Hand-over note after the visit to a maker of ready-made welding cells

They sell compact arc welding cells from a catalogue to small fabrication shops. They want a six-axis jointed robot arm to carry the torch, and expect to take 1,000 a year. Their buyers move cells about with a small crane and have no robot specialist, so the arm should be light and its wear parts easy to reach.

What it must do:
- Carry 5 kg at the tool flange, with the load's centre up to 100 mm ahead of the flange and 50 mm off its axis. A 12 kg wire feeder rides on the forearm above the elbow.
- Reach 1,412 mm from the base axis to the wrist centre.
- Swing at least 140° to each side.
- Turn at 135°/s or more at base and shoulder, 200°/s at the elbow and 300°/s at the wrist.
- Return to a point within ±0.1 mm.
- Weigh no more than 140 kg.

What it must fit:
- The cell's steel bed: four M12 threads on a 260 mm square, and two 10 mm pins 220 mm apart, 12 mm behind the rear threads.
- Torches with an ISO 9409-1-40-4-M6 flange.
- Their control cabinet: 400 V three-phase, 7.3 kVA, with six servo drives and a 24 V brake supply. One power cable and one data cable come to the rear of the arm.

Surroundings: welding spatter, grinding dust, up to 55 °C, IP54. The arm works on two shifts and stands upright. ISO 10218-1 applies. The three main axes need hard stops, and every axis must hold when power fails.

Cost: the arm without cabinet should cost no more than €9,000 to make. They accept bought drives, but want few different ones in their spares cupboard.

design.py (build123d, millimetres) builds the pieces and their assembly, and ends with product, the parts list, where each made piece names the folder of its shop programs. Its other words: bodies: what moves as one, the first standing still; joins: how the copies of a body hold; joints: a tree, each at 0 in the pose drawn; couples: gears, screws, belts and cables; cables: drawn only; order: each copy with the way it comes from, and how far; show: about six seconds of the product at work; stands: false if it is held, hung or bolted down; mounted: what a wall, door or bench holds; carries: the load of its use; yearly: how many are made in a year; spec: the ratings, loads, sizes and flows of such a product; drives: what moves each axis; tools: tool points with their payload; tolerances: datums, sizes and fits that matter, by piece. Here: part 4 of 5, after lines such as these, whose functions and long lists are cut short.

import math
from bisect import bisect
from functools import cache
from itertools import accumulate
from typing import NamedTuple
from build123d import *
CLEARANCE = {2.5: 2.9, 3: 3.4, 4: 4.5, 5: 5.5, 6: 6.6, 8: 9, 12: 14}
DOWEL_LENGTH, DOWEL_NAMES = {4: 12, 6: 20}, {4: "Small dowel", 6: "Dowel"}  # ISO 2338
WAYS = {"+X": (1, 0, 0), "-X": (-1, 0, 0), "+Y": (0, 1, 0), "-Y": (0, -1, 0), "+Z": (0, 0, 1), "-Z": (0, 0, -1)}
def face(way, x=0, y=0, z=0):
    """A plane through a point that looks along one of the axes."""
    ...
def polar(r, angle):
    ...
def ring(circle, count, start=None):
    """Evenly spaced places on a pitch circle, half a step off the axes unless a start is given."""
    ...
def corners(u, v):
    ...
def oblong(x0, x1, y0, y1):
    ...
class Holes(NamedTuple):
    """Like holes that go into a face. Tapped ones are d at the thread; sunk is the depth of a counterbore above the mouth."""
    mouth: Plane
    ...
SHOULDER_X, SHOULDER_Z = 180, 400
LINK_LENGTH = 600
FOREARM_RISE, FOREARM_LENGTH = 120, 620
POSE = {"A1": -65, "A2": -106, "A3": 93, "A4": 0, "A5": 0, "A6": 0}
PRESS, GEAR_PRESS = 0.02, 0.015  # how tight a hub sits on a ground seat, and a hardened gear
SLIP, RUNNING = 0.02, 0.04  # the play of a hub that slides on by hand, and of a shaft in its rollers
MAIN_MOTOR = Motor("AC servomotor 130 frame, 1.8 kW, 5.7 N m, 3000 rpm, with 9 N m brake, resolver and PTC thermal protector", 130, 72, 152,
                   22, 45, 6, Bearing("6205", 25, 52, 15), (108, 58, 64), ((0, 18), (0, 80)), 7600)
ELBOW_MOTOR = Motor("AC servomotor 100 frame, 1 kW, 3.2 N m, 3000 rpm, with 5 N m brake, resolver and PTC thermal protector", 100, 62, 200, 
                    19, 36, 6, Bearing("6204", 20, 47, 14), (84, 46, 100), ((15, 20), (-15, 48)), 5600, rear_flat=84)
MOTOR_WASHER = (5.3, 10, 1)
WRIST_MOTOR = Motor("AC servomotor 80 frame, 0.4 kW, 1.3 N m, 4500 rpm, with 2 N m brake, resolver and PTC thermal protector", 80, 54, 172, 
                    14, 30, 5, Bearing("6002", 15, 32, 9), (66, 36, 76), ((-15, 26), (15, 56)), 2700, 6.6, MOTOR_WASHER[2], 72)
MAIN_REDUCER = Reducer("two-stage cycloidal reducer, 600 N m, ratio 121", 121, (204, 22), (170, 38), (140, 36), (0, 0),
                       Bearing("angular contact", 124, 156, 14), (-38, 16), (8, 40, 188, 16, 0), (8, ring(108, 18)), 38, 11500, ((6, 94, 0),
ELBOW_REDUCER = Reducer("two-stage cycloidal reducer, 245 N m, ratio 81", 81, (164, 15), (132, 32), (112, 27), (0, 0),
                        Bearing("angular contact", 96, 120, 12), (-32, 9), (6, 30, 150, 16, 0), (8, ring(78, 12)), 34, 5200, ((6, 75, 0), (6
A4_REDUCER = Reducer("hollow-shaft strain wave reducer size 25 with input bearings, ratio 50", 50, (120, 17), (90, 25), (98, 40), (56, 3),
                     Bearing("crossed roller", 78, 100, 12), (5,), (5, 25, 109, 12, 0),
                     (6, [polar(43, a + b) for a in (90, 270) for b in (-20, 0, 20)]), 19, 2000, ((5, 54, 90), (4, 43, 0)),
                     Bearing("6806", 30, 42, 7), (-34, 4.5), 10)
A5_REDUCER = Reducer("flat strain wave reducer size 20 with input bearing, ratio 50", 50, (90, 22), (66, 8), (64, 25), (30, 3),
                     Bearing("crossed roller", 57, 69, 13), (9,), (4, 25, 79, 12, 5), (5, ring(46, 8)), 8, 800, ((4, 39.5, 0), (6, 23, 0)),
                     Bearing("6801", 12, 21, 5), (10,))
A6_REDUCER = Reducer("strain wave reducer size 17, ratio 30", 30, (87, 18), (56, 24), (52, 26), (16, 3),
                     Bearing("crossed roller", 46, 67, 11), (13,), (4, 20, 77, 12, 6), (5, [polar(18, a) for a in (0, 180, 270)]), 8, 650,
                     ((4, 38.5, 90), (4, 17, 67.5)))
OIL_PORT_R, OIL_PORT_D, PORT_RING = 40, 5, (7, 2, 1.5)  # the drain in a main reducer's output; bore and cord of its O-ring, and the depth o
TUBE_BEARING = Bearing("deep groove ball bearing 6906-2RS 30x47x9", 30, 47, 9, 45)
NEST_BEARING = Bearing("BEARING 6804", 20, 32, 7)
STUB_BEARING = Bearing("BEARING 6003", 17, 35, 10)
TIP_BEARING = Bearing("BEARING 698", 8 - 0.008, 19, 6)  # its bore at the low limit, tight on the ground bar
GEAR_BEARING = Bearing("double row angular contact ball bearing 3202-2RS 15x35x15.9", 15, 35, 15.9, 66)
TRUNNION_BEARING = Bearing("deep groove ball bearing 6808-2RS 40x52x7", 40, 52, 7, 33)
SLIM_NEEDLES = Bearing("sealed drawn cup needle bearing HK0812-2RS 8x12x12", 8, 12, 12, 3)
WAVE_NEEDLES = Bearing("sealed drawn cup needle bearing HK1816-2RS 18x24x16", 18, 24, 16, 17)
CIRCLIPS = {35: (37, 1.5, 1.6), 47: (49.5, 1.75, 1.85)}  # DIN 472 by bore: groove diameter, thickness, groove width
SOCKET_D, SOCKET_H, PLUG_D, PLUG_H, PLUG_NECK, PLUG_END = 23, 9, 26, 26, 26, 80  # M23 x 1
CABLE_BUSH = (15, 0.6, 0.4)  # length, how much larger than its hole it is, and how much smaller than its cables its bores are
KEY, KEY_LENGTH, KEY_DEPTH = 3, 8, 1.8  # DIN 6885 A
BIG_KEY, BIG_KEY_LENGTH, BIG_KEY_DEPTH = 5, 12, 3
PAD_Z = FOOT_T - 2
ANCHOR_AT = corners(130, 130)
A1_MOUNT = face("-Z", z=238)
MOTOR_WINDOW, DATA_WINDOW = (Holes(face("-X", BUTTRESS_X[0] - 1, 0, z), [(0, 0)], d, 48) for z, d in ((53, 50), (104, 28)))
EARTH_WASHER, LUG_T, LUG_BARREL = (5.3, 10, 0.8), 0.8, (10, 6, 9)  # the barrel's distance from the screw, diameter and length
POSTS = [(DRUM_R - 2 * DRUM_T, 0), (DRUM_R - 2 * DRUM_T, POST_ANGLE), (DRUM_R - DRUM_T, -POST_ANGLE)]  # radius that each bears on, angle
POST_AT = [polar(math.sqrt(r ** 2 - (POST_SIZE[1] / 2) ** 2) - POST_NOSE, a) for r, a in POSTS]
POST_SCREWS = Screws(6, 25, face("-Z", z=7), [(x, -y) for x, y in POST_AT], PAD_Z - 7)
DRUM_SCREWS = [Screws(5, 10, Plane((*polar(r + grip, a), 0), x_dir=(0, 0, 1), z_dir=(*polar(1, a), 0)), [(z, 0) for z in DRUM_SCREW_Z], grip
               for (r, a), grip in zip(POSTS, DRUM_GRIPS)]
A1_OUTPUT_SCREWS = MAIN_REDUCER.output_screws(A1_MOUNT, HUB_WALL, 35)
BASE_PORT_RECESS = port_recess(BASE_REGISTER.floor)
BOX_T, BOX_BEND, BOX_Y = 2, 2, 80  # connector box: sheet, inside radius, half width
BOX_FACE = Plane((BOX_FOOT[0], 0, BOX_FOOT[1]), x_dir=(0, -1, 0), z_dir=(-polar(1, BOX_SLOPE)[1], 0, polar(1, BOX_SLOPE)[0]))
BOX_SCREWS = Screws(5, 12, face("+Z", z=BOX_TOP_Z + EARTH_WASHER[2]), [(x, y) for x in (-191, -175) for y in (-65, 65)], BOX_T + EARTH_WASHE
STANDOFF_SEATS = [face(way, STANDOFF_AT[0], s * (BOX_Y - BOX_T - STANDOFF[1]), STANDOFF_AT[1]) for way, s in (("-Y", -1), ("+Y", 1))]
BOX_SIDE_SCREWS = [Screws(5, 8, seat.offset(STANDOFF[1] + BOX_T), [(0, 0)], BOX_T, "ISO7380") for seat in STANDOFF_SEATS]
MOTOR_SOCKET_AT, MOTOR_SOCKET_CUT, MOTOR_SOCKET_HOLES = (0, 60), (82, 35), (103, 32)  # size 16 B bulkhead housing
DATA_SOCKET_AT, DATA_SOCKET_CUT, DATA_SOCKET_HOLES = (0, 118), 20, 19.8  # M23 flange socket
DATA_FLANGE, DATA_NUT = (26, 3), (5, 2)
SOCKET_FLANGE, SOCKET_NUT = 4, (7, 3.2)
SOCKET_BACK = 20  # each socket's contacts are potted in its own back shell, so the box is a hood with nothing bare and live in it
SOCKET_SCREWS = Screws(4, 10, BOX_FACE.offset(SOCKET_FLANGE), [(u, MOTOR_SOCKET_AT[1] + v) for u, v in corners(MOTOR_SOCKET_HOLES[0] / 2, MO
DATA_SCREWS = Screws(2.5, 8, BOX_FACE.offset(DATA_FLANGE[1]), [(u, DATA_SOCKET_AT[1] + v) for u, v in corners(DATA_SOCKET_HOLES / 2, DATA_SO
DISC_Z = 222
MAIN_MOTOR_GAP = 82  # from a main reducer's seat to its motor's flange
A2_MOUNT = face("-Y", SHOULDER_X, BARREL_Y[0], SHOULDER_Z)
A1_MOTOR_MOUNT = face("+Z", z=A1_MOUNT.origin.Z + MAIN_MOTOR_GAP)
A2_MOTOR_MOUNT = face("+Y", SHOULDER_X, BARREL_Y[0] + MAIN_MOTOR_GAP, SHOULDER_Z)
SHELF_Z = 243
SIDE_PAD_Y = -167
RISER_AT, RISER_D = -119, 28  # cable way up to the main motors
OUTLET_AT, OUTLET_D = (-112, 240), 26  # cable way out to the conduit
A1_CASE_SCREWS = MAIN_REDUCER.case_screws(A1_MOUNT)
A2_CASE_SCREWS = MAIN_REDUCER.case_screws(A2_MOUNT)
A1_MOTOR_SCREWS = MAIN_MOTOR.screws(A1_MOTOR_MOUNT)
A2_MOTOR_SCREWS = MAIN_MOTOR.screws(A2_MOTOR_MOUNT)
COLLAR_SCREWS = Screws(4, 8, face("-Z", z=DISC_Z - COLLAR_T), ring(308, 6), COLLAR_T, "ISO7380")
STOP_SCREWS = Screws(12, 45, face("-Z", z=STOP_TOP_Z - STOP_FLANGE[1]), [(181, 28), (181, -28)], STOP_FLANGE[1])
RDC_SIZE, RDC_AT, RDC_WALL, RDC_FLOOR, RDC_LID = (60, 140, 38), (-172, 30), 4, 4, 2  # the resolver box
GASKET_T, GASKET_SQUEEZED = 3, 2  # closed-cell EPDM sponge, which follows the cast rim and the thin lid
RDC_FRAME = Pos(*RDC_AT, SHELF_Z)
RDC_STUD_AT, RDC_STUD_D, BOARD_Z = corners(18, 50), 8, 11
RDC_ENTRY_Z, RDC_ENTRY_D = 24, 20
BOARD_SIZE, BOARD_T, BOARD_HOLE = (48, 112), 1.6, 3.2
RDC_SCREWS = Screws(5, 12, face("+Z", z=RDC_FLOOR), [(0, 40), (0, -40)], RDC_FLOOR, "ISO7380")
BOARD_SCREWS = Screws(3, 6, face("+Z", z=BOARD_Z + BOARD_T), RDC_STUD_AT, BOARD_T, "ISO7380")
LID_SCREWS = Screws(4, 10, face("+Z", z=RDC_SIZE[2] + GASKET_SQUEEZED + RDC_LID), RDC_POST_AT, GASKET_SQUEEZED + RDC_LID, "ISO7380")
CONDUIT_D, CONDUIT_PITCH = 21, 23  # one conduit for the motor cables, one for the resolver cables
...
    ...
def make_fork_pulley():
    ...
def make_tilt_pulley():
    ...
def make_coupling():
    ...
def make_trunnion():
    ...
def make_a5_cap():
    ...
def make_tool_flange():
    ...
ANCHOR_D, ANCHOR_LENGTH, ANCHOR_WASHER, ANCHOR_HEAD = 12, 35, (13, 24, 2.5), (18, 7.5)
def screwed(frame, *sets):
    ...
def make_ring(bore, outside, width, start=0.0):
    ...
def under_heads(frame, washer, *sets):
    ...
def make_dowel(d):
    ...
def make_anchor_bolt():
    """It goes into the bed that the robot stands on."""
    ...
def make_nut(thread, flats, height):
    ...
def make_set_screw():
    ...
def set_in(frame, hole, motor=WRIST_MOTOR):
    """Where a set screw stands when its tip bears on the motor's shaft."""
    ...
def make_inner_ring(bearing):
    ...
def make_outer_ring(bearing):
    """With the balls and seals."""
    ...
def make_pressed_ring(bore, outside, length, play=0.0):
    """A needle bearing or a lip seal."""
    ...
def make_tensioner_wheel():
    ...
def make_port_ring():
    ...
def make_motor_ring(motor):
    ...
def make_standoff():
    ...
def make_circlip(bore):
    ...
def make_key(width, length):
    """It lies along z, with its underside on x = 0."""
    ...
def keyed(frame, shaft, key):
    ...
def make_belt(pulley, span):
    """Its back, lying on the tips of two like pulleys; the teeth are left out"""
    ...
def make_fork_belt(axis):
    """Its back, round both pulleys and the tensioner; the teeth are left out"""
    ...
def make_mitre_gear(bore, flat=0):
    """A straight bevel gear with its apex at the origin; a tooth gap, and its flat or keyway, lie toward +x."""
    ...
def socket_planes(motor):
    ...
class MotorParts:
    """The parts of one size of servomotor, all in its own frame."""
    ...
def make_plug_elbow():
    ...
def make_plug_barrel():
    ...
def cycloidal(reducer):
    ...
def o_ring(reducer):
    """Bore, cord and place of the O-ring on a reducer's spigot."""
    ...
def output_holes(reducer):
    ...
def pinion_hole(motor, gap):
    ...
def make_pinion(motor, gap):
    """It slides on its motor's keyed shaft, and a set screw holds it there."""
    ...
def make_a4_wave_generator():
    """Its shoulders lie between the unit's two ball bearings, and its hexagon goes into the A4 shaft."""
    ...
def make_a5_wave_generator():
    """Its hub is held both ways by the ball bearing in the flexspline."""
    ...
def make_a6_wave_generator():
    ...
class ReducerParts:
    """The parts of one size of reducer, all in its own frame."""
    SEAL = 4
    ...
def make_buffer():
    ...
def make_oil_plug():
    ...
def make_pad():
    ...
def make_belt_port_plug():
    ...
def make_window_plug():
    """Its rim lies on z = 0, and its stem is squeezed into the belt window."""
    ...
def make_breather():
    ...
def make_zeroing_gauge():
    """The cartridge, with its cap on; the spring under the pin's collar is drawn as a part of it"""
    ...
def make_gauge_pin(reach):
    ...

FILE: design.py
def make_motor_socket():
    length, width = MOTOR_SOCKET_CUT
    with BuildPart() as socket:
        add(slab(Plane.XY, corners(MOTOR_SOCKET_HOLES[0] / 2 + 5, MOTOR_SOCKET_HOLES[1] / 2 + 6), 0, SOCKET_FLANGE, 4))
        add(slab(Plane.XY, corners(length / 2 + 5, width / 2 + 4), 0, 29, 4))
        add(slab(Plane.XY, corners(length / 2 - 1, width / 2 - 1), -SOCKET_BACK, 0, 3))
        add(slab(Plane.XY, corners(length / 2 + 1, width / 2), 14, 29, 2), mode=Mode.SUBTRACT)
        machine(Holes(face("+Z", z=SOCKET_FLANGE), corners(MOTOR_SOCKET_HOLES[0] / 2, MOTOR_SOCKET_HOLES[1] / 2), CLEARANCE[4], SOCKET_FLANGE))
    return socket.part


def make_data_socket():
    half, (square, thick), r = DATA_SOCKET_HOLES / 2, DATA_FLANGE, DATA_SOCKET_CUT / 2 - 0.3
    with BuildPart() as socket:
        add(slab(Plane.XY, corners(square / 2, square / 2), 0, thick, 3))
        add(spun([(0, -SOCKET_BACK), (r, -SOCKET_BACK), (r, 0), (SOCKET_D / 2, 0), (SOCKET_D / 2, 24), (9, 24), (9, 12), (0, 12)]))
        machine(Holes(face("+Z", z=thick), corners(half, half), CLEARANCE[DATA_SCREWS.size], thick))
    return socket.part


def make_earth_lug():
    """A ring lug whose crimped barrel is bent up beside the screw."""
    reach, d, length = LUG_BARREL
    with BuildPart() as lug:
        add(make_ring(*EARTH_WASHER[:2], LUG_T))
        add(slab(Plane.XY, oblong(-2, 2, -reach, -3.5), 0, LUG_T))
        add(rod(face("+Z", 0, -reach), d, 0, length))
    return lug.part


GLAND_H, GLAND_BORE, GLAND_NUT = 14, 16, (24, 4)


def make_conduit_gland():
    with BuildPart() as gland:
        add(spun(stepped([(GLAND_THREAD, -GLAND_LENGTH, 0), (CONDUIT_D + 5, 0, GLAND_H)], GLAND_BORE, 1)))
        add(rod(Plane.XY, CONDUIT_D, 3, GLAND_H), mode=Mode.SUBTRACT)
    return gland.part


def make_cable_bush(hole, frame, *cables):
    """A split rubber bush that is squeezed into a hole; each cable, a diameter and a way, has a tight bore of its own where it passes the frame."""
    (length, over, grip), plane = CABLE_BUSH, Plane(frame)
    with BuildPart() as bush:
        add(spun(stepped([(hole + over, 0, length)], chamfer=1)))
        for d, spots in cables:
            at = min((plane.to_local_coords(at) for _, at, _ in spots), key=lambda p: p.length)
            add(rod(face("+Z", at.X, at.Y), d - grip, 0, length), mode=Mode.SUBTRACT)
    return bush.part


def make_grommet():
    """Its membrane, which closes round the cables, is left out"""
    with BuildPart() as grommet:
        add(spun(stepped([(RDC_ENTRY_D + 3, -RDC_WALL - 2.6, -RDC_WALL - 0.6), (RDC_ENTRY_D, -RDC_WALL - 0.6, -0.2), (RDC_ENTRY_D + 4, -0.2, 2)], 15)))
    return grommet.part


# ================================================================ where everything stands
BED_Z = ANCHOR_LENGTH - ANCHOR_WASHER[2] - PAD_Z  # the anchor bolts go so deep into the steel bed
BASE = Pos(0, 0, BED_Z) * Rot(0, 0, -90)
COLUMN = BASE * Rot(0, 0, -POSE["A1"])
LINK = COLUMN * Pos(SHOULDER_X, 0, SHOULDER_Z) * Rot(0, POSE["A2"] + 90, 0)
ARM = LINK * Pos(0, 0, LINK_LENGTH) * Rot(0, POSE["A3"] - 90, 0)
ARM_END = ARM * Pos(FOREARM_LENGTH, 0, FOREARM_RISE)
WRIST = ARM_END * Rot(POSE["A4"], 0, 0)
HEAD = WRIST * Rot(0, POSE["A5"], 0)
TOOL = HEAD * Rot(POSE["A6"], 0, 0)
OVER, HALF_TOOTH = Rot(180, 0, 0), Rot(0, 0, 180 / MITRE_TEETH)


def on(frame, way, x=0, y=0, z=0):
    return frame * face(way, x, y, z).location


def motor_frame(mount, sockets):
    return Plane(mount.origin, x_dir=WAYS[sockets], z_dir=-mount.z_dir).location


def plug_frames(frame, motor, way=None):
    """A motor's resolver plug and power plug; they point along the motor unless they are turned another way."""
    planes = [Plane(frame * plane.location) for plane in socket_planes(motor)]
    return [Plane(plane.origin, x_dir=WAYS[way] if way else plane.x_dir, z_dir=plane.z_dir).location for plane in planes]


MOTOR_FRAMES = {"A1": motor_frame(A1_MOTOR_MOUNT, "-X"), "A2": motor_frame(A2_MOTOR_MOUNT, "-Z"), "A3": motor_frame(A3_MOTOR_MOUNT, "-Z"),
                **{axis: motor_frame(mount, "-Z") for axis, mount in WRIST_MOTOR_MOUNTS.items()}}
PLUG_FRAMES = {"A1": plug_frames(MOTOR_FRAMES["A1"], MAIN_MOTOR, "+Y"), "A2": plug_frames(MOTOR_FRAMES["A2"], MAIN_MOTOR, "-X"),
               "A3": plug_frames(MOTOR_FRAMES["A3"], ELBOW_MOTOR), **{axis: plug_frames(MOTOR_FRAMES[axis], WRIST_MOTOR) for axis in WRIST_MOTOR_AT}}
CARRIER = {"A1": COLUMN, "A2": COLUMN, "A3": ARM, "A4": ARM, "A5": ARM, "A6": ARM}
MAIN_MOTORS, ELBOW_MOTORS, WRIST_MOTORS = ([CARRIER[axis] * MOTOR_FRAMES[axis] for axis in axes] for axes in (("A1", "A2"), ("A3",), ("A4", "A5", "A6")))
PLUGS = [CARRIER[axis] * frame for axis, frames in PLUG_FRAMES.items() for frame in frames]
MAIN_CASES = [COLUMN * A1_MOUNT.location, COLUMN * A2_MOUNT.location]
MAIN_OUTPUTS = [BASE * A1_MOUNT.location, LINK * A2_LINK_MOUNT.location]
A3_CASE, A4_CASE, A5_CASE, A6_CASE = ARM * A3_MOUNT.location, ARM_END * A4_MOUNT.location, HEAD * A5_MOUNT.location, HEAD * A6_MOUNT.location
ARM_AXIS = on(ARM, "+X", z=FOREARM_RISE)
A5_STUB_AT, A6_STUB_AT = on(WRIST, "-X", A5_CROSS_X), on(WRIST, "-X", A6_CROSS_X)

A5_CROSS_AT, A6_CROSS_AT = on(WRIST, "-Y", A5_CROSS_X) * HALF_TOOTH, on(WRIST, "-Y", A6_CROSS_X) * HALF_TOOTH
TILT_AT, IDLER_AT, A6_INPUT_AT = on(WRIST, "-Y"), on(HEAD, "-Y"), on(HEAD, "+X") * HALF_TOOTH
GEAR_BEARINGS = [frame * Pos(0, 0, GEAR_BEARING_AT) for frame in (A5_CROSS_AT, A6_CROSS_AT, IDLER_AT, A6_INPUT_AT)]
BOX = BASE * BOX_FACE.location
RDC = COLUMN * RDC_FRAME
GLANDS = [on(COLUMN, "+X", BRACKET_X + BRACKET_T, GLAND_AT[0], GLAND_AT[1] + s * GLAND_PITCH / 2) for s in (-1, 1)]
MOTOR_PULLEYS = [frame * Pos(0, 0, PULLEY_FROM_MOTOR + ARM_FACE) * OVER for frame in WRIST_MOTORS[:2]]
A6_SHAFT_AT, A6_STUB_KEYED = ARM_AXIS * Rot(0, 0, -90), A6_STUB_AT * Rot(0, 0, 90)
A6_GEAR_AT = A6_STUB_KEYED * OVER
CROSS_PULLEYS = [frame * Pos(0, 0, z + FORK_FACE) for frame, z in ((A5_CROSS_AT, A5_TEETH_AT), (A6_CROSS_AT, A6_TEETH_AT))]  # at their outer faces
TENSIONERS = {axis: on(WRIST, "-Y", x, -FORK_BELTS[axis][2], z) for axis, (x, z) in TENSIONER_AT.items()}
WINDOW_PLUG_AT = on(WRIST, "-Z", BELT_WINDOW.floor.origin.X, BELT_WINDOW.floor.origin.Y, -PRONG_H)
PINIONS = {"Main": (MAIN_MOTOR, MAIN_MOTOR_GAP), "Elbow": (ELBOW_MOTOR, ELBOW_MOTOR_GAP)}
SET_SCREWS = [*(set_in(frame, PULLEY_SET_HOLE) for frame in MOTOR_PULLEYS), set_in(A6_SHAFT_AT, COUPLING_SET_HOLE),
              *(set_in(frame * Pos(0, 0, gap), pinion_hole(motor, gap), motor) for frames, (motor, gap) in zip((MAIN_MOTORS, ELBOW_MOTORS), PINIONS.values()) for frame in frames)]
CLAMPS = [on(LINK, "-Y", 0, CLAMP_Y - CLAMP_SIZE[2], z) for z in CLAMP_Z] + [on(ARM, "+X", HOLDER_X + CLAMP_SIZE[2], HOLDER_Y, HOLDER_Z) * Rot(0, 0, 90)]
BUNDLE_Y = 10  # two bundles lie side by side in the motor cables' window
MOTOR_WINDOW_BUSH, DATA_WINDOW_BUSH = (BASE * window.mouth.offset(-CABLE_BUSH[0] - 22).location for window in (MOTOR_WINDOW, DATA_WINDOW))
RISER_BUSH, OUTLET_BUSH = on(COLUMN, "+Z", RISER_AT, 0, 266), on(COLUMN, "-Y", OUTLET_AT[0], -100, OUTLET_AT[1])
LINK_FRAMES = {"base": BASE, "column": COLUMN, "link": LINK, "arm": ARM, "wrist": WRIST, "head": HEAD, "tool": TOOL, "cap": WRIST}
GAUGE_FRAMES = {axis: LINK_FRAMES[link] * seat.location for axis, (link, seat, _) in GAUGES.items()}
EARTH_FRAMES = [LINK_FRAMES[link] * seat.location for link, seat, _ in EARTH_POINTS]
LUGS = [(link, frame * Pos(0, 0, EARTH_WASHER[2])) for frame, (link, _, lug) in zip(EARTH_FRAMES, EARTH_POINTS) if lug]
PLUG_SEATS = [(link, LINK_FRAMES[link] * seat.location) for link, seats in OIL_PLUGS.items() for seat in seats]
PORT_RINGS = [BASE * BASE_PORT_RECESS.floor.location, LINK * LINK_PORT_RECESS.floor.location]


def point(frame, *at):
    return list((frame * Pos(*at)).position)


def way(frame, name):
    return list((frame * Pos(WAYS.get(name) if isinstance(name, str) else name)).position - frame.position)


# ---------------------------------------------------------------- cables
POWER_D, SIGNAL_D, DATA_D, EARTH_D, SLEEVE_D = 6, 4, 7, 4, 19


def through(body, *spots):
    """Points of a cable's way in a link's frame, each with the direction there."""
    frame = LINK_FRAMES[body]
    return [(body, Vector(point(frame, *at)), Vector(way(frame, heading)).normalized()) for at, heading in spots]


def beside(spots, offset):
    """The way of one of the two conduits: they lie side by side in the plane of the link arm."""
    across = Vector(way(COLUMN, "+Y"))
    sides = [heading.cross(across) if heading.cross(across).length > 0.05 else Vector(way(ARM, "+Z")) for _, _, heading in spots]
    return [(body, at + side.normalized() * offset, heading) for (body, at, heading), side in zip(spots, sides)]


def bundle(spots, places):
    """The ways of cables that run together, each at its place in the section."""
    up, last, ways = Plane(spots[0][1], z_dir=spots[0][2]).x_dir, spots[0][2], [[] for _ in places]
    for body, at, heading in spots:
        up, last = up - (last + heading) * (up.dot(heading) / (1 + last.dot(heading))), heading
        for cable, (u, v) in zip(ways, places):
            cable.append((body, at + up * u + heading.cross(up) * v, heading))
    return ways


def round_drum(body, r, angle, z, turn=1, rise=0):
    x, y = polar(1, angle)
    return through(body, ((r * x, r * y, z), (-turn * y, turn * x, rise)))


def slack_loop(side, r, reach):
    """From the cable window, low round the pedestal, and back in a loop that rolls as A1 turns."""
    return [*through("base", ((-196, side * BUNDLE_Y, 53), "+X"), ((-165, side * BUNDLE_Y, 53), "+X")),
            *(spot for angle, z, turn, rise in ((26, 46, 1, -0.15), (56, 34, 1, 0), (reach - 38, 34, 1, 0), (reach, 108, 0, 1)) for spot in round_drum("base", r, 180 - side * angle, z, -side * turn, rise))]


def from_socket(at, across):
    return [("base", Vector(point(BOX, at[0] + across, at[1], -SOCKET_BACK)), Vector(way(BOX, "-Z")))]


def into_plug(axis, k):
    """k: 0 is the resolver plug and 1 the power plug."""
    frame = CARRIER[axis] * PLUG_FRAMES[axis][k]
    return [("column" if CARRIER[axis] is COLUMN else "arm", Vector(point(frame, PLUG_END, 0, PLUG_H)), Vector(way(frame, "-X")))]


def at_board(side):
    """Out of the resolver box through one of its grommets."""
    return through("column", *(((RDC_AT[0], RDC_AT[1] + side * y, SHELF_Z + RDC_ENTRY_Z), (0, side, 0)) for y in (BOARD_SIZE[1] / 2 - 12, RDC_SIZE[1] / 2 + 3)))


def into_lug(k):
    link, frame = LUGS[k]
    return [(link, Vector(point(frame, 0, -LUG_BARREL[0], LUG_BARREL[2])), Vector(way(frame, "-Z")))]


def backward(spots):
    return [(body, at, -heading) for body, at, heading in spots[::-1]]


CONDUIT_Y, HOLDER_AT = CLAMP_Y - CLAMP_SIZE[2], HOLDER_X + CLAMP_SIZE[2]
# The conduits belly out sideways at shoulder and elbow, which is the slack for the whole ranges of A2 and A3.
CONDUIT_WAY = (through("column", ((80, -252, 308), (1, -0.45, 0.65)))
               + through("link", ((22, -300, 70), (0.15, 0, 1)), ((14, -266, 170), (-0.25, 0.5, 1)), ((0, CONDUIT_Y, CLAMP_Z[0] - 12), "+Z"), ((0, CONDUIT_Y, CLAMP_Z[1] + 12), "+Z"),
                         ((-12, -262, 488), (0, -0.1, 1)), ((17, -268, 587), (0.65, 0.05, 0.75)))
               + through("arm", ((110, -241, 45), (1, 0.65, 0.1)), ((HOLDER_AT, HOLDER_Y - 12, HOLDER_Z), "+Y"), ((HOLDER_AT, HOLDER_Y + 12, HOLDER_Z), "+Y")))
GLAND_WAYS = [[("column", Vector(point(frame, 0, 0, z)), Vector(way(frame, "+Z"))) for z in (-GLAND_LENGTH, 4)] for frame in GLANDS]
CONDUITS = [gland[1:] + beside(CONDUIT_WAY, s * CONDUIT_PITCH / 2) for gland, s in zip(GLAND_WAYS, (-1, 1))]

# Round the pedestal each bundle runs in a stiff sleeve, which carries its upper run; a bush grips it in the base, and another in the column.
ARM_LOOP = (slack_loop(-1, 118, 170) + round_drum("base", 118, 312, 182, -1) + round_drum("column", 121, 216, 180, -1)
            + through("column", ((-117, -42, 210), "+Z"), ((OUTLET_AT[0], -84, OUTLET_AT[1]), "-Y")))
COLUMN_LOOP = slack_loop(1, 118, 116) + round_drum("base", 118, 102, 182) + round_drum("column", 121, 150, 176) + through("column", ((RISER_AT - 3, 0, 215), "+Z"))
ARM_POWER = bundle(from_socket(MOTOR_SOCKET_AT, 14) + ARM_LOOP + through("column", ((OUTLET_AT[0], -150, OUTLET_AT[1]), "-Y")) + GLAND_WAYS[0][:1] + CONDUITS[0]
                   + through("arm", ((128, -40, 48), (-1, 0.6, 0.3)), ((60, -12, 60), "-X"), ((-34, -12, 60), "-X")), corners(POWER_D / 2 + 0.25, POWER_D / 2 + 0.25))
*ARM_SIGNAL, LINK_EARTH, ARM_EARTH = bundle(at_board(-1) + through("column", ((-150, -150, 262), (0.55, -1, 0.1))) + GLAND_WAYS[1][:1] + CONDUITS[1]
                                            + through("arm", ((138, -24, 58), (-1, 0.8, 0.1)), ((60, 8, 60), "-X"), ((-34, 8, 60), "-X")), ring(8.4, 6))
ARM_ENDS = {"A3": [through("arm", ((-70, y, 20), "-Z"), ((-68, y - 16, -40), (0.2, -0.4, -1)), ((x, y - 26, -76), (1, 0, -0.1))) for x, y in ((-22, 8), (-42, -12))],
            "A4": [through("arm", ((-76, 50, 58), (-0.5, 1, 0))), through("arm", ((-72, 34, 50), (-0.1, 1, 0)))],
            "A5": [through("arm", ((-86, -50, 48), (-0.5, -1, 0))), through("arm", ((-80, -46, 58), (-0.8, -1, 0)))], "A6": [[], []]}
COLUMN_CABLES = bundle(COLUMN_LOOP + through("column", ((RISER_AT, 0, 288), "+Z"), ((RISER_AT - 4, 36, 322), "+Y")), ring(10, 4))
MAIN_SIGNAL = bundle(at_board(1) + through("column", ((-150, 136, 280), (1, 0.3, 0.5))), [(3, 3.5), (3, -3.5)])
MAIN_ENDS = {"A1": [through("column", ((-104, 138, 350), "+Z"), ((-93, 128, 425), (0, -0.4, 1))), through("column", ((-106, 100, 326), (0.2, 1, 0.3)), ((-93, 124, 360), "+Z"))],
             "A2": [through("column", ((-20, 160, 300), (1, 0.1, 0.1))), through("column", ((-104, 86, 338), (0.6, 1, 0.3)), ((-52, 112, 344), (1, 0.2, -0.2)), ((20, 128, 311), (1, 0, -0.2)))]}
DATA_WAY = (from_socket(DATA_SOCKET_AT, 0) + through("base", ((-188, 0, 104), "+X"), ((-166, 0, 104), "+X")) + round_drum("base", 124, 152, 74, -1, -0.6) + COLUMN_CABLES[2][3:]
            + through("column", ((-134, 112, 322), (-0.2, 1, -0.1)), ((-158, 144, 294), (-0.6, 0, -1)))
            + [(body, at - Vector(0, 0, 3), heading) for body, at, heading in backward(at_board(1))])
EARTH_WAYS = [from_socket(MOTOR_SOCKET_AT, -34) + into_lug(0),
              from_socket(MOTOR_SOCKET_AT, -28) + COLUMN_CABLES[3][:-1] + through("column", ((-130, -22, 314), (-0.4, -1, 0))) + into_lug(1),
              backward(into_lug(2)) + through("column", ((-154, -82, 318), (-0.3, -1, -0.1)), ((-162, -118, 280), (0, -1, -1))) + LINK_EARTH[2:8]
              + through("link", ((0, -240, 212), (0, 0.3, 1))) + into_lug(4),
              backward(into_lug(3)) + through("column", ((-144, -100, 310), (-0.3, -1, -0.1))) + ARM_EARTH[2:-2] + through("arm", ((112, 2, 44), (-1, 0.4, -0.1))) + into_lug(5)]
MOTOR_WINDOW_CABLES = [*((POWER_D, spots) for spots in ARM_POWER + COLUMN_CABLES[:2]), (EARTH_D, COLUMN_CABLES[3])]


if __name__ == "__main__":
    main_motor, elbow_motor, wrist_motor = (MotorParts(motor) for motor in (MAIN_MOTOR, ELBOW_MOTOR, WRIST_MOTOR))
    main, elbow, a4, a5, a6 = (ReducerParts(reducer) for reducer in (MAIN_REDUCER, ELBOW_REDUCER, A4_REDUCER, A5_REDUCER, A6_REDUCER))
    pinion, plug_elbow, plug_barrel = make_pinion(MAIN_MOTOR, MAIN_MOTOR_GAP), make_plug_elbow(), make_plug_barrel()
    anchor, washer, lock_washer = make_anchor_bolt(), make_ring(*ANCHOR_WASHER), make_ring(*EARTH_WASHER)
    post, buffer, clamp, set_screw = make_cover_post(), make_buffer(), make_clamp_half(), make_set_screw()
    gland, gland_nut = make_conduit_gland(), make_nut(GLAND_THREAD, *GLAND_NUT)
    oil_plug, gauge, grommet, key = make_oil_plug(), make_zeroing_gauge(), make_grommet(), make_key(KEY, KEY_LENGTH)
    gear, motor_pulley, fork_pulley, arm_belt = make_mitre_gear(GEAR_BORE, GEAR_FLAT), make_motor_pulley(), make_fork_pulley(), make_belt(MOTOR_PULLEY, MOTOR_PITCH)
    gear_inner, gear_outer, needles = make_inner_ring(GEAR_BEARING), make_outer_ring(GEAR_BEARING), make_pressed_ring(*SLIM_NEEDLES[1:4], RUNNING)
    standoff, socket_nut, data_nut = make_standoff(), make_nut(SOCKET_SCREWS.size, *SOCKET_NUT), make_nut(DATA_SCREWS.size, *DATA_NUT)
    motor_washer, main_motor_ring, port_ring, lug = make_ring(*MOTOR_WASHER), make_motor_ring(MAIN_MOTOR), make_port_ring(), make_earth_lug()
    pad, belt_port_plug, pulley_flange, hub, wheel = make_pad(), make_belt_port_plug(), make_pulley_flange(), make_inner_ring(TENSIONER), make_tensioner_wheel()
    shims = {name: make_ring(bore + 0.1, outside, SHIM_T, MITRE_BACK) for name, (bore, outside) in SHIMS.items()}
    dowels, pins = {d: make_dowel(d) for d in DOWEL_LENGTH}, {name: make_gauge_pin(reach) for name, reach in PIN_REACH.items()}
    arm_belt_side, fork_belt_side = (ARM_FACE - BELT_WIDTH) / 2, (FORK_FACE - BELT_WIDTH) / 2

    assembly = Compound(children=[
        BASE * make_base(),  # Base-1
        *[BASE * Pos(x, y, PAD_Z) * washer for x, y in ANCHOR_AT],  # Anchor washer
        *[BASE * Pos(x, y, PAD_Z + ANCHOR_WASHER[2]) * anchor for x, y in ANCHOR_AT],  # Anchor bolt
        *[BASE * Pos(*at, PAD_Z) * Rot(0, 0, angle) * post for at, (_, angle) in zip(POST_AT, POSTS)],  # Cover post
        *screwed(BASE, POST_SCREWS),  # Post screw
        BASE * make_inner_drum_shell(),  # Inner drum shell-1
        BASE * make_outer_drum_shell(),  # Outer drum shell-1
        *screwed(BASE, *DRUM_SCREWS),  # Drum screw, thread lock
        *[frame * lock_washer for frame in EARTH_FRAMES],  # Earth lock washer
        *under_heads(BASE, lock_washer, *DRUM_SCREWS[1:], BOX_SCREWS),  # Earth lock washer
        *[frame * lug for _, frame in LUGS],  # Earth lug
        *[copy for (link, *_), fixing in zip(EARTH_POINTS, EARTH_SCREWS) for copy in screwed(LINK_FRAMES[link], fixing)],  # Earth screw
        MOTOR_WINDOW_BUSH * make_cable_bush(MOTOR_WINDOW.d, MOTOR_WINDOW_BUSH, *MOTOR_WINDOW_CABLES),  # Harness bush-1
        DATA_WINDOW_BUSH * make_cable_bush(DATA_WINDOW.d, DATA_WINDOW_BUSH, (DATA_D, DATA_WAY)),  # Data bush-1
        RISER_BUSH * make_cable_bush(RISER_D, RISER_BUSH, *zip((POWER_D, POWER_D, DATA_D, EARTH_D), COLUMN_CABLES)),  # Cable bush-1
        *[BASE * seat.location * standoff for seat in STANDOFF_SEATS],  # Box standoff
        *screwed(BASE, *BOX_SIDE_SCREWS),  # Box side screw, thread lock
        BOX * Rot(0, 180, 0) * make_connector_box(),  # Connector box-1
        *screwed(BASE, BOX_SCREWS),  # Box screw, thread lock
        BOX * Pos(*MOTOR_SOCKET_AT) * make_motor_socket(),  # Motor supply socket-1
        BOX * Pos(*DATA_SOCKET_AT) * make_data_socket(),  # Data socket-1
        *screwed(BASE, SOCKET_SCREWS),  # Socket screw, thread lock
        *[BOX * Pos(*at, -BOX_T - SOCKET_NUT[1]) * socket_nut for at in SOCKET_SCREWS.at],  # Socket nut
        *screwed(BASE, DATA_SCREWS),  # Data socket screw, thread lock
        *[BOX * Pos(*at, -BOX_T - DATA_NUT[1]) * data_nut for at in DATA_SCREWS.at],  # Data socket nut

        *[frame * main.case for frame in MAIN_CASES],  # Main reducer case
        *main.bearings(*MAIN_CASES),  # Main reducer bearing
        *[frame * main.seal for frame in MAIN_CASES],  # Main reducer lip seal
        *main.o_rings(*MAIN_CASES),  # Main reducer O-ring
        *[frame * main.output for frame in MAIN_OUTPUTS],  # Main reducer output
        *[frame * Pos(0, 0, MAIN_MOTOR_GAP) * pinion for frame in MAIN_MOTORS],  # Main reducer pinion
        *screwed(COLUMN, A1_CASE_SCREWS, A2_CASE_SCREWS),  # Main case screw
        *[frame * port_ring for frame in PORT_RINGS],  # Drain O-ring
        *screwed(BASE, A1_OUTPUT_SCREWS),  # A1 output screw
        *screwed(LINK, A2_OUTPUT_SCREWS),  # A2 output screw
        *[frame * main_motor.housing for frame in MAIN_MOTORS],  # Main motor housing
        *[frame * main_motor.stator for frame in MAIN_MOTORS],  # Main motor stator
        *[frame * main_motor.rotor for frame in MAIN_MOTORS],  # Main motor rotor
        *main_motor.bearings(*MAIN_MOTORS),  # Main motor bearing
        *[frame * main_motor.brake for frame in MAIN_MOTORS],  # Main motor brake
        *[frame * main_motor.resolver_stator for frame in MAIN_MOTORS],  # Main motor resolver stator
        *[frame * main_motor.resolver_rotor for frame in MAIN_MOTORS],  # Main motor resolver rotor
        *screwed(COLUMN, A1_MOTOR_SCREWS, A2_MOTOR_SCREWS),  # Main motor screw
        *[frame * main_motor_ring for frame in MAIN_MOTORS],  # Main motor O-ring
        *[frame * plug_elbow for frame in PLUGS],  # Plug elbow
        *[frame * plug_barrel for frame in PLUGS],  # Plug barrel

        COLUMN * make_column(),  # Column-1
        on(COLUMN, "-Z", z=DISC_Z) * make_drum_collar(),  # Drum collar-1
        *screwed(COLUMN, COLLAR_SCREWS),  # Collar screw, thread lock
        COLUMN * make_stop_block(),  # Stop block-1
        *screwed(COLUMN, STOP_SCREWS),  # Stop screw
        *[COLUMN * seat.location * buffer for seat in STOP_BUFFER_SEATS],  # Buffer
        RDC * make_resolver_box(),  # Resolver box-1
        *screwed(RDC, RDC_SCREWS),  # Resolver box screw, thread lock
        RDC * Pos(0, 0, BOARD_Z) * make_resolver_board(),  # Resolver board-1
        *screwed(RDC, BOARD_SCREWS),  # Board screw, thread lock
        *[RDC * entry.mouth.location * grommet for entry in RDC_ENTRIES],  # Grommet
        OUTLET_BUSH * make_cable_bush(OUTLET_D, OUTLET_BUSH, *((POWER_D, spots) for spots in ARM_POWER)),  # Outlet bush-1
        RDC * Pos(0, 0, RDC_SIZE[2] + (GASKET_SQUEEZED - GASKET_T) / 2) * make_resolver_box_gasket(),  # Resolver box gasket-1
        RDC * Pos(0, 0, RDC_SIZE[2] + GASKET_SQUEEZED) * make_resolver_box_lid(),  # Resolver box lid-1
        *screwed(RDC, LID_SCREWS),  # Lid screw, thread lock
        on(COLUMN, "-Y", y=SIDE_PAD_Y) * make_conduit_bracket(),  # Conduit bracket-1
        *screwed(COLUMN, BRACKET_SCREWS),  # Bracket screw, thread lock
        *under_heads(COLUMN, make_ring(*BRACKET_WASHER), BRACKET_SCREWS),  # Bracket lock washer
        *[frame * gland for frame in GLANDS],  # Conduit gland
        *[frame * Pos(0, 0, -BRACKET_T - GLAND_NUT[1]) * gland_nut for frame in GLANDS],  # Gland nut

        LINK * make_link_arm(),  # Link arm-1
        *[LINK * seat.location * buffer for seat in BUFFER_SEATS],  # Buffer
        *[frame * turn * clamp for frame in CLAMPS for turn in (OVER, Pos())],  # Clamp half
        *screwed(LINK, LINK_CLAMP_SCREWS),  # Clamp screw, thread lock
        on(LINK, "-Y", 0, ELBOW_COVER_Y, LINK_LENGTH) * make_elbow_cover(),  # Elbow cover-1
        *screwed(LINK, ELBOW_COVER_SCREWS),  # Elbow cover screw, thread lock

        A3_CASE * elbow.case,  # Elbow reducer case-1
        *elbow.bearings(A3_CASE),  # Elbow reducer bearing
        A3_CASE * elbow.seal,  # Elbow reducer lip seal-1
        *elbow.o_rings(A3_CASE),  # Elbow reducer O-ring
        on(LINK, "-Y", 0, ELBOW_Y, LINK_LENGTH) * elbow.output,  # Elbow reducer output-1
        ELBOW_MOTORS[0] * Pos(0, 0, ELBOW_MOTOR_GAP) * make_pinion(ELBOW_MOTOR, ELBOW_MOTOR_GAP),  # Elbow reducer pinion-1
        *screwed(ARM, A3_CASE_SCREWS),  # A3 case screw
        *screwed(LINK, A3_OUTPUT_SCREWS),  # A3 output screw
        ELBOW_MOTORS[0] * elbow_motor.housing,  # Elbow motor housing-1
        ELBOW_MOTORS[0] * elbow_motor.stator,  # Elbow motor stator-1
        ELBOW_MOTORS[0] * elbow_motor.rotor,  # Elbow motor rotor-1
        *elbow_motor.bearings(*ELBOW_MOTORS),  # Elbow motor bearing
        ELBOW_MOTORS[0] * elbow_motor.brake,  # Elbow motor brake-1
        ELBOW_MOTORS[0] * elbow_motor.resolver_stator,  # Elbow motor resolver stator-1
        ELBOW_MOTORS[0] * elbow_motor.resolver_rotor,  # Elbow motor resolver rotor-1
        *screwed(ARM, A3_MOTOR_SCREWS),  # Elbow motor screw
        ELBOW_MOTORS[0] * make_motor_ring(ELBOW_MOTOR),  # Elbow motor O-ring-1

        ARM * make_forearm(),  # Forearm-1
        *screwed(ARM, HOLDER_SCREWS),  # Clamp screw, thread lock
        *[ARM * BELT_PORTS.mouth.location * Pos(at) * belt_port_plug for at in BELT_PORTS.at],  # Belt port plug
        *[frame * wrist_motor.housing for frame in WRIST_MOTORS],  # Wrist motor housing
        *[frame * wrist_motor.stator for frame in WRIST_MOTORS],  # Wrist motor stator
        *[frame * wrist_motor.rotor for frame in WRIST_MOTORS],  # Wrist motor rotor
        *wrist_motor.bearings(*WRIST_MOTORS),  # Wrist motor bearing
        *[frame * wrist_motor.brake for frame in WRIST_MOTORS],  # Wrist motor brake
        *[frame * wrist_motor.resolver_stator for frame in WRIST_MOTORS],  # Wrist motor resolver stator
        *[frame * wrist_motor.resolver_rotor for frame in WRIST_MOTORS],  # Wrist motor resolver rotor
        *screwed(ARM, *WRIST_MOTOR_SCREWS),  # Wrist motor screw
        *under_heads(ARM, motor_washer, *WRIST_MOTOR_SCREWS),  # Wrist motor washer
        *[frame * motor_pulley for frame in MOTOR_PULLEYS],  # Motor pulley
        *[frame * set_screw for frame in SET_SCREWS],  # Set screw, thread lock
        ARM_AXIS * Pos(0, 0, A4_PULLEY_X + arm_belt_side) * arm_belt,  # Forearm belt-1
        ARM_AXIS * Pos(0, 0, A5_PULLEY_X + arm_belt_side) * Rot(0, 0, 180) * arm_belt,  # Forearm belt-2
        ARM_AXIS * make_a4_shaft(),  # A4 shaft-1
        *keyed(ARM_AXIS, A4_SHAFT, key),  # A4 key
        ARM_AXIS * Pos(0, 0, A4_PULLEY_X) * make_a4_pulley(),  # A4 pulley-1
        ARM_AXIS * Pos(0, 0, TUBE_BEARING_X) * make_inner_ring(TUBE_BEARING),  # Tube bearing inner ring-1
        ARM_AXIS * Pos(0, 0, TUBE_BEARING_X) * make_outer_ring(TUBE_BEARING),  # Tube bearing outer ring-1
        ARM_AXIS * Pos(0, 0, TUBE_BEARING_X - CIRCLIPS[47][1]) * make_circlip(47),  # Tube circlip-1
        ARM_AXIS * make_a5_shaft(),  # A5 shaft-1

        *keyed(ARM_AXIS, A5_SHAFT, key),  # A5 key
        ARM_AXIS * Pos(0, 0, A5_PULLEY_X) * make_a5_pulley(),  # A5 pulley-1
        ARM_AXIS * Pos(0, 0, NEST_BEARING_X) * make_inner_ring(NEST_BEARING),  # Nest bearing inner ring-1
        ARM_AXIS * Pos(0, 0, NEST_BEARING_X) * make_outer_ring(NEST_BEARING),  # Nest bearing outer ring-1
        A6_SHAFT_AT * make_coupling(),  # Coupling-1
        A6_SHAFT_AT * make_a6_shaft(),  # A6 shaft-1
        *keyed(A6_SHAFT_AT, A6_SHAFT, make_key(BIG_KEY, BIG_KEY_LENGTH)),  # Coupling key

        on(ARM_END, "+X", HOUSING_X) * make_wrist_housing(),  # Wrist housing-1
        on(ARM_END, "+X", HOUSING_X + HOUSING_WALL - SHAFT_SEAL[2]) * make_pressed_ring(*SHAFT_SEAL),  # Shaft seal-1
        *screwed(ARM, JOINT_SCREWS),  # Wrist screw
        A4_CASE * a4.case,  # A4 circular spline-1
        *a4.bearings(A4_CASE),  # A4 crossed roller bearing
        A4_CASE * a4.seal,  # A4 lip seal-1
        *a4.o_rings(A4_CASE),  # A4 O-ring
        WRIST * A4_MOUNT.location * a4.output,  # A4 flexspline-1
        A4_CASE * make_a4_wave_generator(),  # A4 wave generator-1
        *[A4_CASE * bearing for bearing in a4.wave_bearings],  # A4 input bearing
        A4_CASE * Pos(0, 0, WAVE_NEEDLES_Z) * make_pressed_ring(*WAVE_NEEDLES[1:4], RUNNING),  # Wave needle bearing-1
        A4_CASE * Pos(*polar(*A4_REDUCER.pins[0][1:]), A4_REDUCER.flange[1]) * make_notch_pin(),  # Notch pin-1
        *screwed(ARM_END, A4_CASE_SCREWS),  # A4 case screw
        *screwed(WRIST, A4_OUTPUT_SCREWS),  # A4 output screw

        WRIST * make_wrist_body(),  # Wrist body-1
        *[frame * gear for frame in (A5_STUB_AT, A5_CROSS_AT, A6_CROSS_AT, IDLER_AT, A6_INPUT_AT)],  # Mitre gear
        A6_GEAR_AT * make_mitre_gear(SLIM_SHAFT - GEAR_PRESS),  # Small bore mitre gear-1
        *[frame * shims["Gear shim"] for frame in (A5_CROSS_AT, A6_CROSS_AT, IDLER_AT, A6_INPUT_AT)],  # Gear shim
        A5_STUB_AT * shims["Stub shim"],  # Stub shim-1
        A6_GEAR_AT * shims["Tip shim"],  # Tip shim-1
        A5_STUB_AT * make_a5_stub_shaft(),  # A5 stub shaft-1
        *[frame * Pos(0, 0, shaft.counterbore[1]) * needles for frame, shaft in ((A5_STUB_AT, A5_STUB), (IDLER_AT, IDLER_SHAFT))],  # Needle bearing
        on(WRIST, "+X", STUB_BEARING_X) * make_inner_ring(STUB_BEARING),  # Stub bearing inner ring-1
        on(WRIST, "+X", STUB_BEARING_X) * make_outer_ring(STUB_BEARING),  # Stub bearing outer ring-1
        A6_STUB_KEYED * make_a6_stub_shaft(),  # A6 stub shaft-1
        *keyed(A6_STUB_KEYED, A6_STUB, key),  # A6 stub key
        on(WRIST, "+X", TIP_BEARING_X) * make_inner_ring(TIP_BEARING),  # Tip bearing inner ring-1
        on(WRIST, "+X", TIP_BEARING_X) * make_outer_ring(TIP_BEARING),  # Tip bearing outer ring-1
        *[frame * gear_inner for frame in GEAR_BEARINGS],  # Gear bearing inner ring
        *[frame * gear_outer for frame in GEAR_BEARINGS],  # Gear bearing outer ring
        A5_CROSS_AT * make_a5_cross_shaft(),  # A5 cross shaft-1
        *keyed(A5_CROSS_AT, A5_CROSS_SHAFT, key),  # A5 cross key
        A6_CROSS_AT * make_a6_cross_shaft(),  # A6 cross shaft-1
        *keyed(A6_CROSS_AT, A6_CROSS_SHAFT, key),  # A6 cross key
        on(WRIST, "-Y", y=-POCKET_FLOOR) * make_bearing_keeper(),  # Bearing keeper-1
        *screwed(WRIST, KEEPER_SCREWS),  # Keeper screw, thread lock
        *[frame * OVER * fork_pulley for frame in CROSS_PULLEYS],  # Fork pulley
        *[frame * pulley_flange for frame in CROSS_PULLEYS],  # Pulley flange
        *screwed(A5_CROSS_AT, PULLEY_SCREWS[0]),  # End screw, thread lock
        *screwed(A6_CROSS_AT, PULLEY_SCREWS[1]),  # End screw, thread lock
        TILT_AT * Pos(0, 0, A5_TEETH_AT + FORK_FACE) * OVER * make_tilt_pulley(),  # Tilt pulley-1
        TENSIONERS["A5"] * Pos(0, 0, POCKET_FLOOR - A5_TEETH_AT) * make_a5_tensioner_post(),  # A5 tensioner post-1
        TENSIONERS["A6"] * Pos(0, 0, POCKET_FLOOR - A6_TEETH_AT) * make_a6_tensioner_post(),  # A6 tensioner post-1
        *[frame * hub for frame in TENSIONERS.values()],  # Tensioner hub
        *[frame * wheel for frame in TENSIONERS.values()],  # Tensioner wheel
        *screwed(WRIST, TENSIONER_SCREWS["A5"]),  # A5 tensioner screw
        *screwed(WRIST, TENSIONER_SCREWS["A6"]),  # A6 tensioner screw
        TILT_AT * Pos(0, 0, A5_TEETH_AT + fork_belt_side) * make_fork_belt("A5"),  # A5 fork belt-1
        TILT_AT * Pos(0, 0, A6_TEETH_AT + fork_belt_side) * make_fork_belt("A6"),  # A6 fork belt-1
        TILT_AT * make_tilt_shaft(),  # Tilt shaft-1
        *keyed(TILT_AT, TILT_SHAFT, key),  # Tilt key
        on(WRIST, "-Y", y=NEAR_FACE) * make_belt_cover(),  # Belt cover-1
        *screwed(WRIST, COVER_SCREWS),  # Belt cover screw, thread lock
        on(WRIST, "+Y", y=FAR_FACE) * make_a5_cap(),  # A5 cap-1
        *screwed(WRIST, TILT_SCREW),  # Tilt screw, thread lock
        *[WRIST * hole.floor.location * pad for hole in PAD_HOLES],  # A5 buffer
        WRIST * BREATHER_SEAT.location * make_breather(),  # Breather-1
        WINDOW_PLUG_AT * make_window_plug(),  # Window plug-1

        HEAD * make_head(),  # Head-1
        IDLER_AT * make_trunnion(),  # Trunnion-1
        IDLER_AT * Pos(0, 0, TRUNNION_COLLAR[2]) * make_inner_ring(TRUNNION_BEARING),  # Trunnion bearing inner ring-1
        IDLER_AT * Pos(0, 0, TRUNNION_COLLAR[2]) * make_outer_ring(TRUNNION_BEARING),  # Trunnion bearing outer ring-1
        IDLER_AT * make_idler_shaft(),  # Idler shaft-1
        A5_CASE * a5.case,  # A5 circular spline-1
        *a5.bearings(A5_CASE),  # A5 crossed roller bearing
        A5_CASE * a5.seal,  # A5 lip seal-1
        *a5.o_rings(A5_CASE),  # A5 O-ring
        WRIST * A5_MOUNT.location * a5.output,  # A5 flexspline-1
        WRIST * A5_MOUNT.location * make_a5_wave_generator(),  # A5 wave generator-1
        *[WRIST * A5_MOUNT.location * bearing for bearing in a5.wave_bearings],  # A5 input bearing
        *screwed(HEAD, A5_CASE_SCREWS),  # A5 case screw
        *screwed(WRIST, A5_OUTPUT_SCREWS),  # A5 output screw
        A6_INPUT_AT * make_a6_input_shaft(),  # A6 input shaft-1
        A6_INPUT_AT * make_ring(*WAVE_WASHER, A6_WAVE_START + WAVE_LENGTH),  # Wave washer-1
        *screwed(A6_INPUT_AT, WAVE_SCREW),  # End screw, thread lock
        on(HEAD, "+X", POCKET_FLOOR) * make_circlip(35),  # Head circlip-1
        A6_CASE * a6.case,  # A6 circular spline-1
        *a6.bearings(A6_CASE),  # A6 crossed roller bearing
        A6_CASE * a6.seal,  # A6 lip seal-1
        *a6.o_rings(A6_CASE),  # A6 O-ring
        TOOL * A6_MOUNT.location * a6.output,  # A6 flexspline-1
        A6_CASE * HALF_TOOTH * make_a6_wave_generator(),  # A6 wave generator-1
        *screwed(HEAD, A6_PLAIN_SCREWS),  # A6 case screw
        HEAD * GAUGE_HOLDER_MOUNT.location * make_gauge_holder(),  # Gauge holder-1
        *screwed(HEAD, GAUGE_HOLDER_SCREWS),  # Gauge holder screw
        on(TOOL, "+X", TOOL_X) * make_tool_flange(),  # Tool flange-1
        *screwed(TOOL, TOOL_SCREWS),  # Flange screw

        *[frame * oil_plug for _, frame in PLUG_SEATS],  # Oil plug
        *[frame * gauge for frame in GAUGE_FRAMES.values()],  # Zeroing gauge
        *[GAUGE_FRAMES[axis] * pins["Long gauge pin"] for axis in ("A1", "A2")],  # Long gauge pin
        *[GAUGE_FRAMES[axis] * pins["Gauge pin"] for axis in ("A3", "A4", "A5")],  # Gauge pin
        GAUGE_FRAMES["A6"] * pins["Short gauge pin"],  # Short gauge pin-1
        *[dowel.place(LINK_FRAMES[link]) * dowels[6] for link, _, dowel in DOWELS.values() if dowel.d == 6],  # Dowel
        *[dowel.place(LINK_FRAMES[link]) * dowels[4] for link, _, dowel in DOWELS.values() if dowel.d == 4],  # Small dowel
    ])


# ================================================================ the product
ORANGE, BLACK = "#ee6a10 paint", "#141516 paint"
CAST, SHEET, SHAFT_STEEL, GROUND_BAR = "aluminium A356", "steel DC01", "alloy steel 42CrMo4", "hardened shaft steel"
MADE = {"Base": (CAST, ORANGE), "Column": (CAST, ORANGE), "Link arm": (CAST, ORANGE), "Forearm": (CAST, ORANGE), "Wrist housing": (CAST, ORANGE),
        "Wrist body": (CAST, ORANGE), "Head": (CAST, ORANGE), "Belt cover": (CAST, ORANGE), "Resolver box": (CAST, BLACK),
        "A5 cap": ("aluminium 6061-T6", ORANGE), "Cover post": ("aluminium 6061-T6", "aluminium"), "Elbow cover": ("aluminium 5052-H32", ORANGE),
        "Resolver box lid": ("aluminium 5052-H32", "#55585b paint"), "Inner drum shell": (SHEET, BLACK), "Outer drum shell": (SHEET, BLACK), "Drum collar": (SHEET, BLACK),
        "Connector box": (SHEET, BLACK), "Conduit bracket": (SHEET, BLACK), "Bearing keeper": (SHEET, "zinc steel"), "Stop block": (SHAFT_STEEL, "blackened steel"),
        "Clamp half": ("PA6-GF30", "black plastic"), "Resolver board": ("FR4", "green plastic"),
        **dict.fromkeys(("A4 shaft", "A5 shaft", "A6 shaft", "Coupling", "Trunnion", "Motor pulley", "A4 pulley", "A5 pulley", "Fork pulley", "Tilt pulley"), ("steel C45", "steel")),
        **dict.fromkeys(("A5 stub shaft", "A5 cross shaft", "A6 cross shaft", "Idler shaft", "A6 input shaft", "Tool flange"), (SHAFT_STEEL, "steel")),
        **dict.fromkeys(("A6 stub shaft", "Tilt shaft"), (GROUND_BAR, "steel")), "Resolver box gasket": ("foam", "black rubber"), "Gauge holder": ("aluminium 6061-T6", ORANGE),
        **dict.fromkeys(("Notch pin", "A5 tensioner post", "A6 tensioner post"), ("steel C45", "steel")), "Pulley flange": (SHEET, "zinc steel")}
SCREW_SETS = {"Post screw": ([POST_SCREWS], "zinc steel"), "Drum screw": (DRUM_SCREWS, "zinc steel"), "Earth screw": (EARTH_SCREWS, "zinc steel"),
              "Box screw": ([BOX_SCREWS], "zinc steel"), "Box side screw": (BOX_SIDE_SCREWS, "zinc steel"),
              "Socket screw": ([SOCKET_SCREWS], "zinc steel"), "Data socket screw": ([DATA_SCREWS], "zinc steel"), "Main case screw": ([A1_CASE_SCREWS, A2_CASE_SCREWS], "#b8440c paint"),
              "A1 output screw": ([A1_OUTPUT_SCREWS], "blackened steel"), "A2 output screw": ([A2_OUTPUT_SCREWS], "#b8440c paint"),
              "Main motor screw": ([A1_MOTOR_SCREWS, A2_MOTOR_SCREWS], "zinc steel"), "Collar screw": ([COLLAR_SCREWS], "zinc steel"), "Stop screw": ([STOP_SCREWS], "blackened steel"),
              "Resolver box screw": ([RDC_SCREWS], "zinc steel"), "Board screw": ([BOARD_SCREWS], "zinc steel"), "Lid screw": ([LID_SCREWS], "zinc steel"),
              "Bracket screw": ([BRACKET_SCREWS], "zinc steel"), "Clamp screw": ([LINK_CLAMP_SCREWS, HOLDER_SCREWS], "zinc steel"), "Elbow cover screw": ([ELBOW_COVER_SCREWS], "#b8440c paint"),
              "A3 case screw": ([A3_CASE_SCREWS], "#b8440c paint"), "A3 output screw": ([A3_OUTPUT_SCREWS], "blackened steel"), "Elbow motor screw": ([A3_MOTOR_SCREWS], "zinc steel"),
              "Wrist motor screw": (WRIST_MOTOR_SCREWS, "zinc steel"), "Wrist screw": ([JOINT_SCREWS], "#b8440c paint"), "A4 case screw": ([A4_CASE_SCREWS], "#b8440c paint"),
              "A4 output screw": ([A4_OUTPUT_SCREWS], "#b8440c paint"), "Keeper screw": ([KEEPER_SCREWS], "zinc steel"), "Belt cover screw": ([COVER_SCREWS], "blackened steel"),
              "A5 case screw": ([A5_CASE_SCREWS], "blackened steel"), "A5 output screw": ([A5_OUTPUT_SCREWS], "blackened steel"),
              "A6 case screw": ([A6_PLAIN_SCREWS], "#b8440c paint"), "Gauge holder screw": ([GAUGE_HOLDER_SCREWS], "#b8440c paint"), "Flange screw": ([TOOL_SCREWS], "blackened steel"),
              "End screw": ([*PULLEY_SCREWS, WAVE_SCREW], "blackened steel"), "Tilt screw": ([TILT_SCREW], "blackened steel"),
              **{f"{axis} tensioner screw": ([fixing], "blackened steel") for axis, fixing in TENSIONER_SCREWS.items()}}
# These screws are too short to keep their preload, or clamp through plastic, or turn with their hub.
LOCKED = {name: f"{name}, thread lock" for name in ("Drum screw", "Box screw", "Collar screw", "Resolver box screw", "Lid screw", "Bracket screw", "Elbow cover screw",
                                                    "Keeper screw", "Belt cover screw", "Box side screw", "Socket screw", "Data socket screw", "Board screw", "Clamp screw",
                                                    "Set screw", "End screw", "Tilt screw")}
KEYS = {"A4 key": "A4 shaft", "A5 key": "A5 shaft", "A6 stub key": "A6 stub shaft", "A5 cross key": "A5 cross shaft", "A6 cross key": "A6 cross shaft", "Tilt key": "Tilt shaft"}
MOTOR_PARTS = {"housing": ("#26282b paint", 0.3), "stator": ("copper", 0.34), "rotor": ("steel", 0.19), "bearing": ("steel", 0.02), "brake": ("blackened steel", 0.1)}  # finish and share of the mass
CYCLOIDAL_PARTS = {"Main": ("Main reducer case", "Main reducer bearing", "Main reducer lip seal", "Main reducer O-ring", "Main reducer output", "Main reducer pinion"),
                   "Elbow": ("Elbow reducer case", "Elbow reducer bearing", "Elbow reducer lip seal", "Elbow reducer O-ring", "Elbow reducer output", "Elbow reducer pinion")}
REDUCER_PARTS = {**CYCLOIDAL_PARTS, **{axis: tuple(f"{axis} {part}" for part in ("circular spline", "crossed roller bearing", "lip seal", "O-ring", "flexspline", "wave generator"))
                                       for axis in ("A4", "A5", "A6")}}


def thread(d, pitch, start, end, male=False):
    return {"male": male, "d": d, "pitch": pitch, "from": list(start), "to": list(end)}


def threads(holes):
    return [thread(holes.d, holes.lead, *(holes.mouth.from_local_coords((u, v, w)) for w in (0, -holes.depth))) for u, v in holes.at]


def bought(name, finish, material, grams, **more):
    return {"bought": name, "finish": finish, "material": material, "grams": round(grams, 1), **more}


def motor_pieces(size, motor):
    pieces = {f"{size} motor {part}": bought(motor.name, finish, "steel", share * motor.grams) for part, (finish, share) in MOTOR_PARTS.items()}
    pieces.update({f"{size} motor resolver stator": bought(motor.name, "steel", "steel", 110), f"{size} motor resolver rotor": bought(motor.name, "copper", "steel", 40)})
    pieces[f"{size} motor housing"].update(material="aluminium", threads=[thread(SOCKET_D, 1, plane.origin, plane.offset(SOCKET_H).origin, True) for plane in socket_planes(motor)])
    return pieces


def reducer_pieces(size, reducer):
    case, bearing, seal, ring_name, output, driver = REDUCER_PARTS[size]
    (bore, cord, _), inputs = o_ring(reducer), 0.01 * reducer.grams * len(reducer.wave_bearings_at)
    return {case: bought(reducer.name, ORANGE, "steel", 0.38 * reducer.grams), seal: bought(reducer.name, "black rubber", "rubber FKM", 0.004 * reducer.grams),
            bearing: bought(reducer.name, "blackened steel" if size == "A6" else "steel", "steel", 0.14 * reducer.grams / len(reducer.bearings_at)),
            ring_name: bought(f"O-ring {bore:g} x {cord:g} NBR", "black rubber", "rubber NBR", 0.003 * bore * cord ** 2),
            output: bought(reducer.name, "steel" if size == "A6" else ORANGE, "steel", (0.45 if cycloidal(reducer) else 0.35) * reducer.grams - inputs, threads=threads(output_holes(reducer))),
            **({f"{size} input bearing": bought(reducer.name, "steel", "steel", inputs / len(reducer.wave_bearings_at))} if inputs else {}),
            driver: bought(reducer.name, "steel", "steel", (0.026 if cycloidal(reducer) else 0.126) * reducer.grams,
                           **({"threads": threads(pinion_hole(*PINIONS[size]))} if size in PINIONS else {}))}


def bearing_pieces(name, bearing):
    return {f"{name} bearing {part} ring": bought(bearing.name, "steel", "steel", share * bearing.grams) if bearing.grams else {"bought": bearing.name}
            for part, share in (("inner", 0.3), ("outer", 0.7))}


def belt_name(pulley, span, spare=0):
    return f"toothed belt HTD {2 * span + pulley.teeth * BELT_PITCH + spare:g}-5M-{BELT_WIDTH}"


GAUGE = "gauge cartridge M8x1 with sprung pin, cap and sealing ring"
PIECES = {
    **{name: {"folder": name.lower().replace(" ", "_"), "material": material, "finish": finish} for name, (material, finish) in MADE.items()},
    **{LOCKED.get(name, name): {"bought": sets[0].name, "finish": finish} for name, (sets, finish) in SCREW_SETS.items()},
    **motor_pieces("Main", MAIN_MOTOR), **motor_pieces("Elbow", ELBOW_MOTOR), **motor_pieces("Wrist", WRIST_MOTOR),
    **reducer_pieces("Main", MAIN_REDUCER), **reducer_pieces("Elbow", ELBOW_REDUCER),
    **reducer_pieces("A4", A4_REDUCER), **reducer_pieces("A5", A5_REDUCER), **reducer_pieces("A6", A6_REDUCER),
    **bearing_pieces("Tube", TUBE_BEARING), **bearing_pieces("Nest", NEST_BEARING), **bearing_pieces("Stub", STUB_BEARING), **bearing_pieces("Tip", TIP_BEARING),
    **bearing_pieces("Gear", GEAR_BEARING), **bearing_pieces("Trunnion", TRUNNION_BEARING),
    **{name: bought(f"parallel key DIN 6885 A {KEY}x{KEY}x{KEY_LENGTH}", "steel", "steel", 0.5) for name in KEYS},
    "Coupling key": bought(f"parallel key DIN 6885 A {BIG_KEY}x{BIG_KEY}x{BIG_KEY_LENGTH}", "steel", "steel", 2),
    "Mitre gear": bought("mitre gear, module 1.5, 20 teeth, bore 12 with a flat, case-hardened and lapped", "steel", "case-hardening steel 16MnCr5", 30),
    "Small bore mitre gear": bought("stock mitre gear, module 1.5, 20 teeth, bore 8, case-hardened and lapped", "steel", "case-hardening steel 16MnCr5", 36),
    "Forearm belt": bought(belt_name(MOTOR_PULLEY, MOTOR_PITCH), "black rubber", "rubber CR", 11),
    "A5 fork belt": bought(belt_name(FORK_PULLEY, -A5_CROSS_X, FORK_BELT_SPARE), "black rubber", "rubber CR", 13),
    "A6 fork belt": bought(belt_name(FORK_PULLEY, -A6_CROSS_X, FORK_BELT_SPARE), "black rubber", "rubber CR", 10),
    "Tube circlip": bought("circlip DIN 472 47x1.75", "blackened steel", "spring steel", 7, flexible=True),
    "Head circlip": bought("circlip DIN 472 35x1.5", "blackened steel", "spring steel", 3, flexible=True),
    **{name: bought(bearing.name, "steel", "steel", bearing.grams) for name, bearing in (("Needle bearing", SLIM_NEEDLES), ("Wave needle bearing", WAVE_NEEDLES))},
    **{f"Tensioner {part}": bought(TENSIONER.name, "steel", "steel", share * TENSIONER.grams) for part, share in (("hub", 0.3), ("wheel", 0.7))},
    **{name: bought(f"shim ring DIN 988 {bore}x{outside}x{SHIM_T}", "steel", "steel", 1) for name, (bore, outside) in SHIMS.items()},
    **{name: {"bought": f"ISO2338 {d}x{DOWEL_LENGTH[d]}"} for d, name in DOWEL_NAMES.items()},
    "Wave washer": bought("plain washer DIN 9021 4.3", "zinc steel", "steel", 0.8),
    "Drain O-ring": bought("O-ring {} x {} NBR".format(*PORT_RING), "black rubber", "rubber NBR", 0.1),
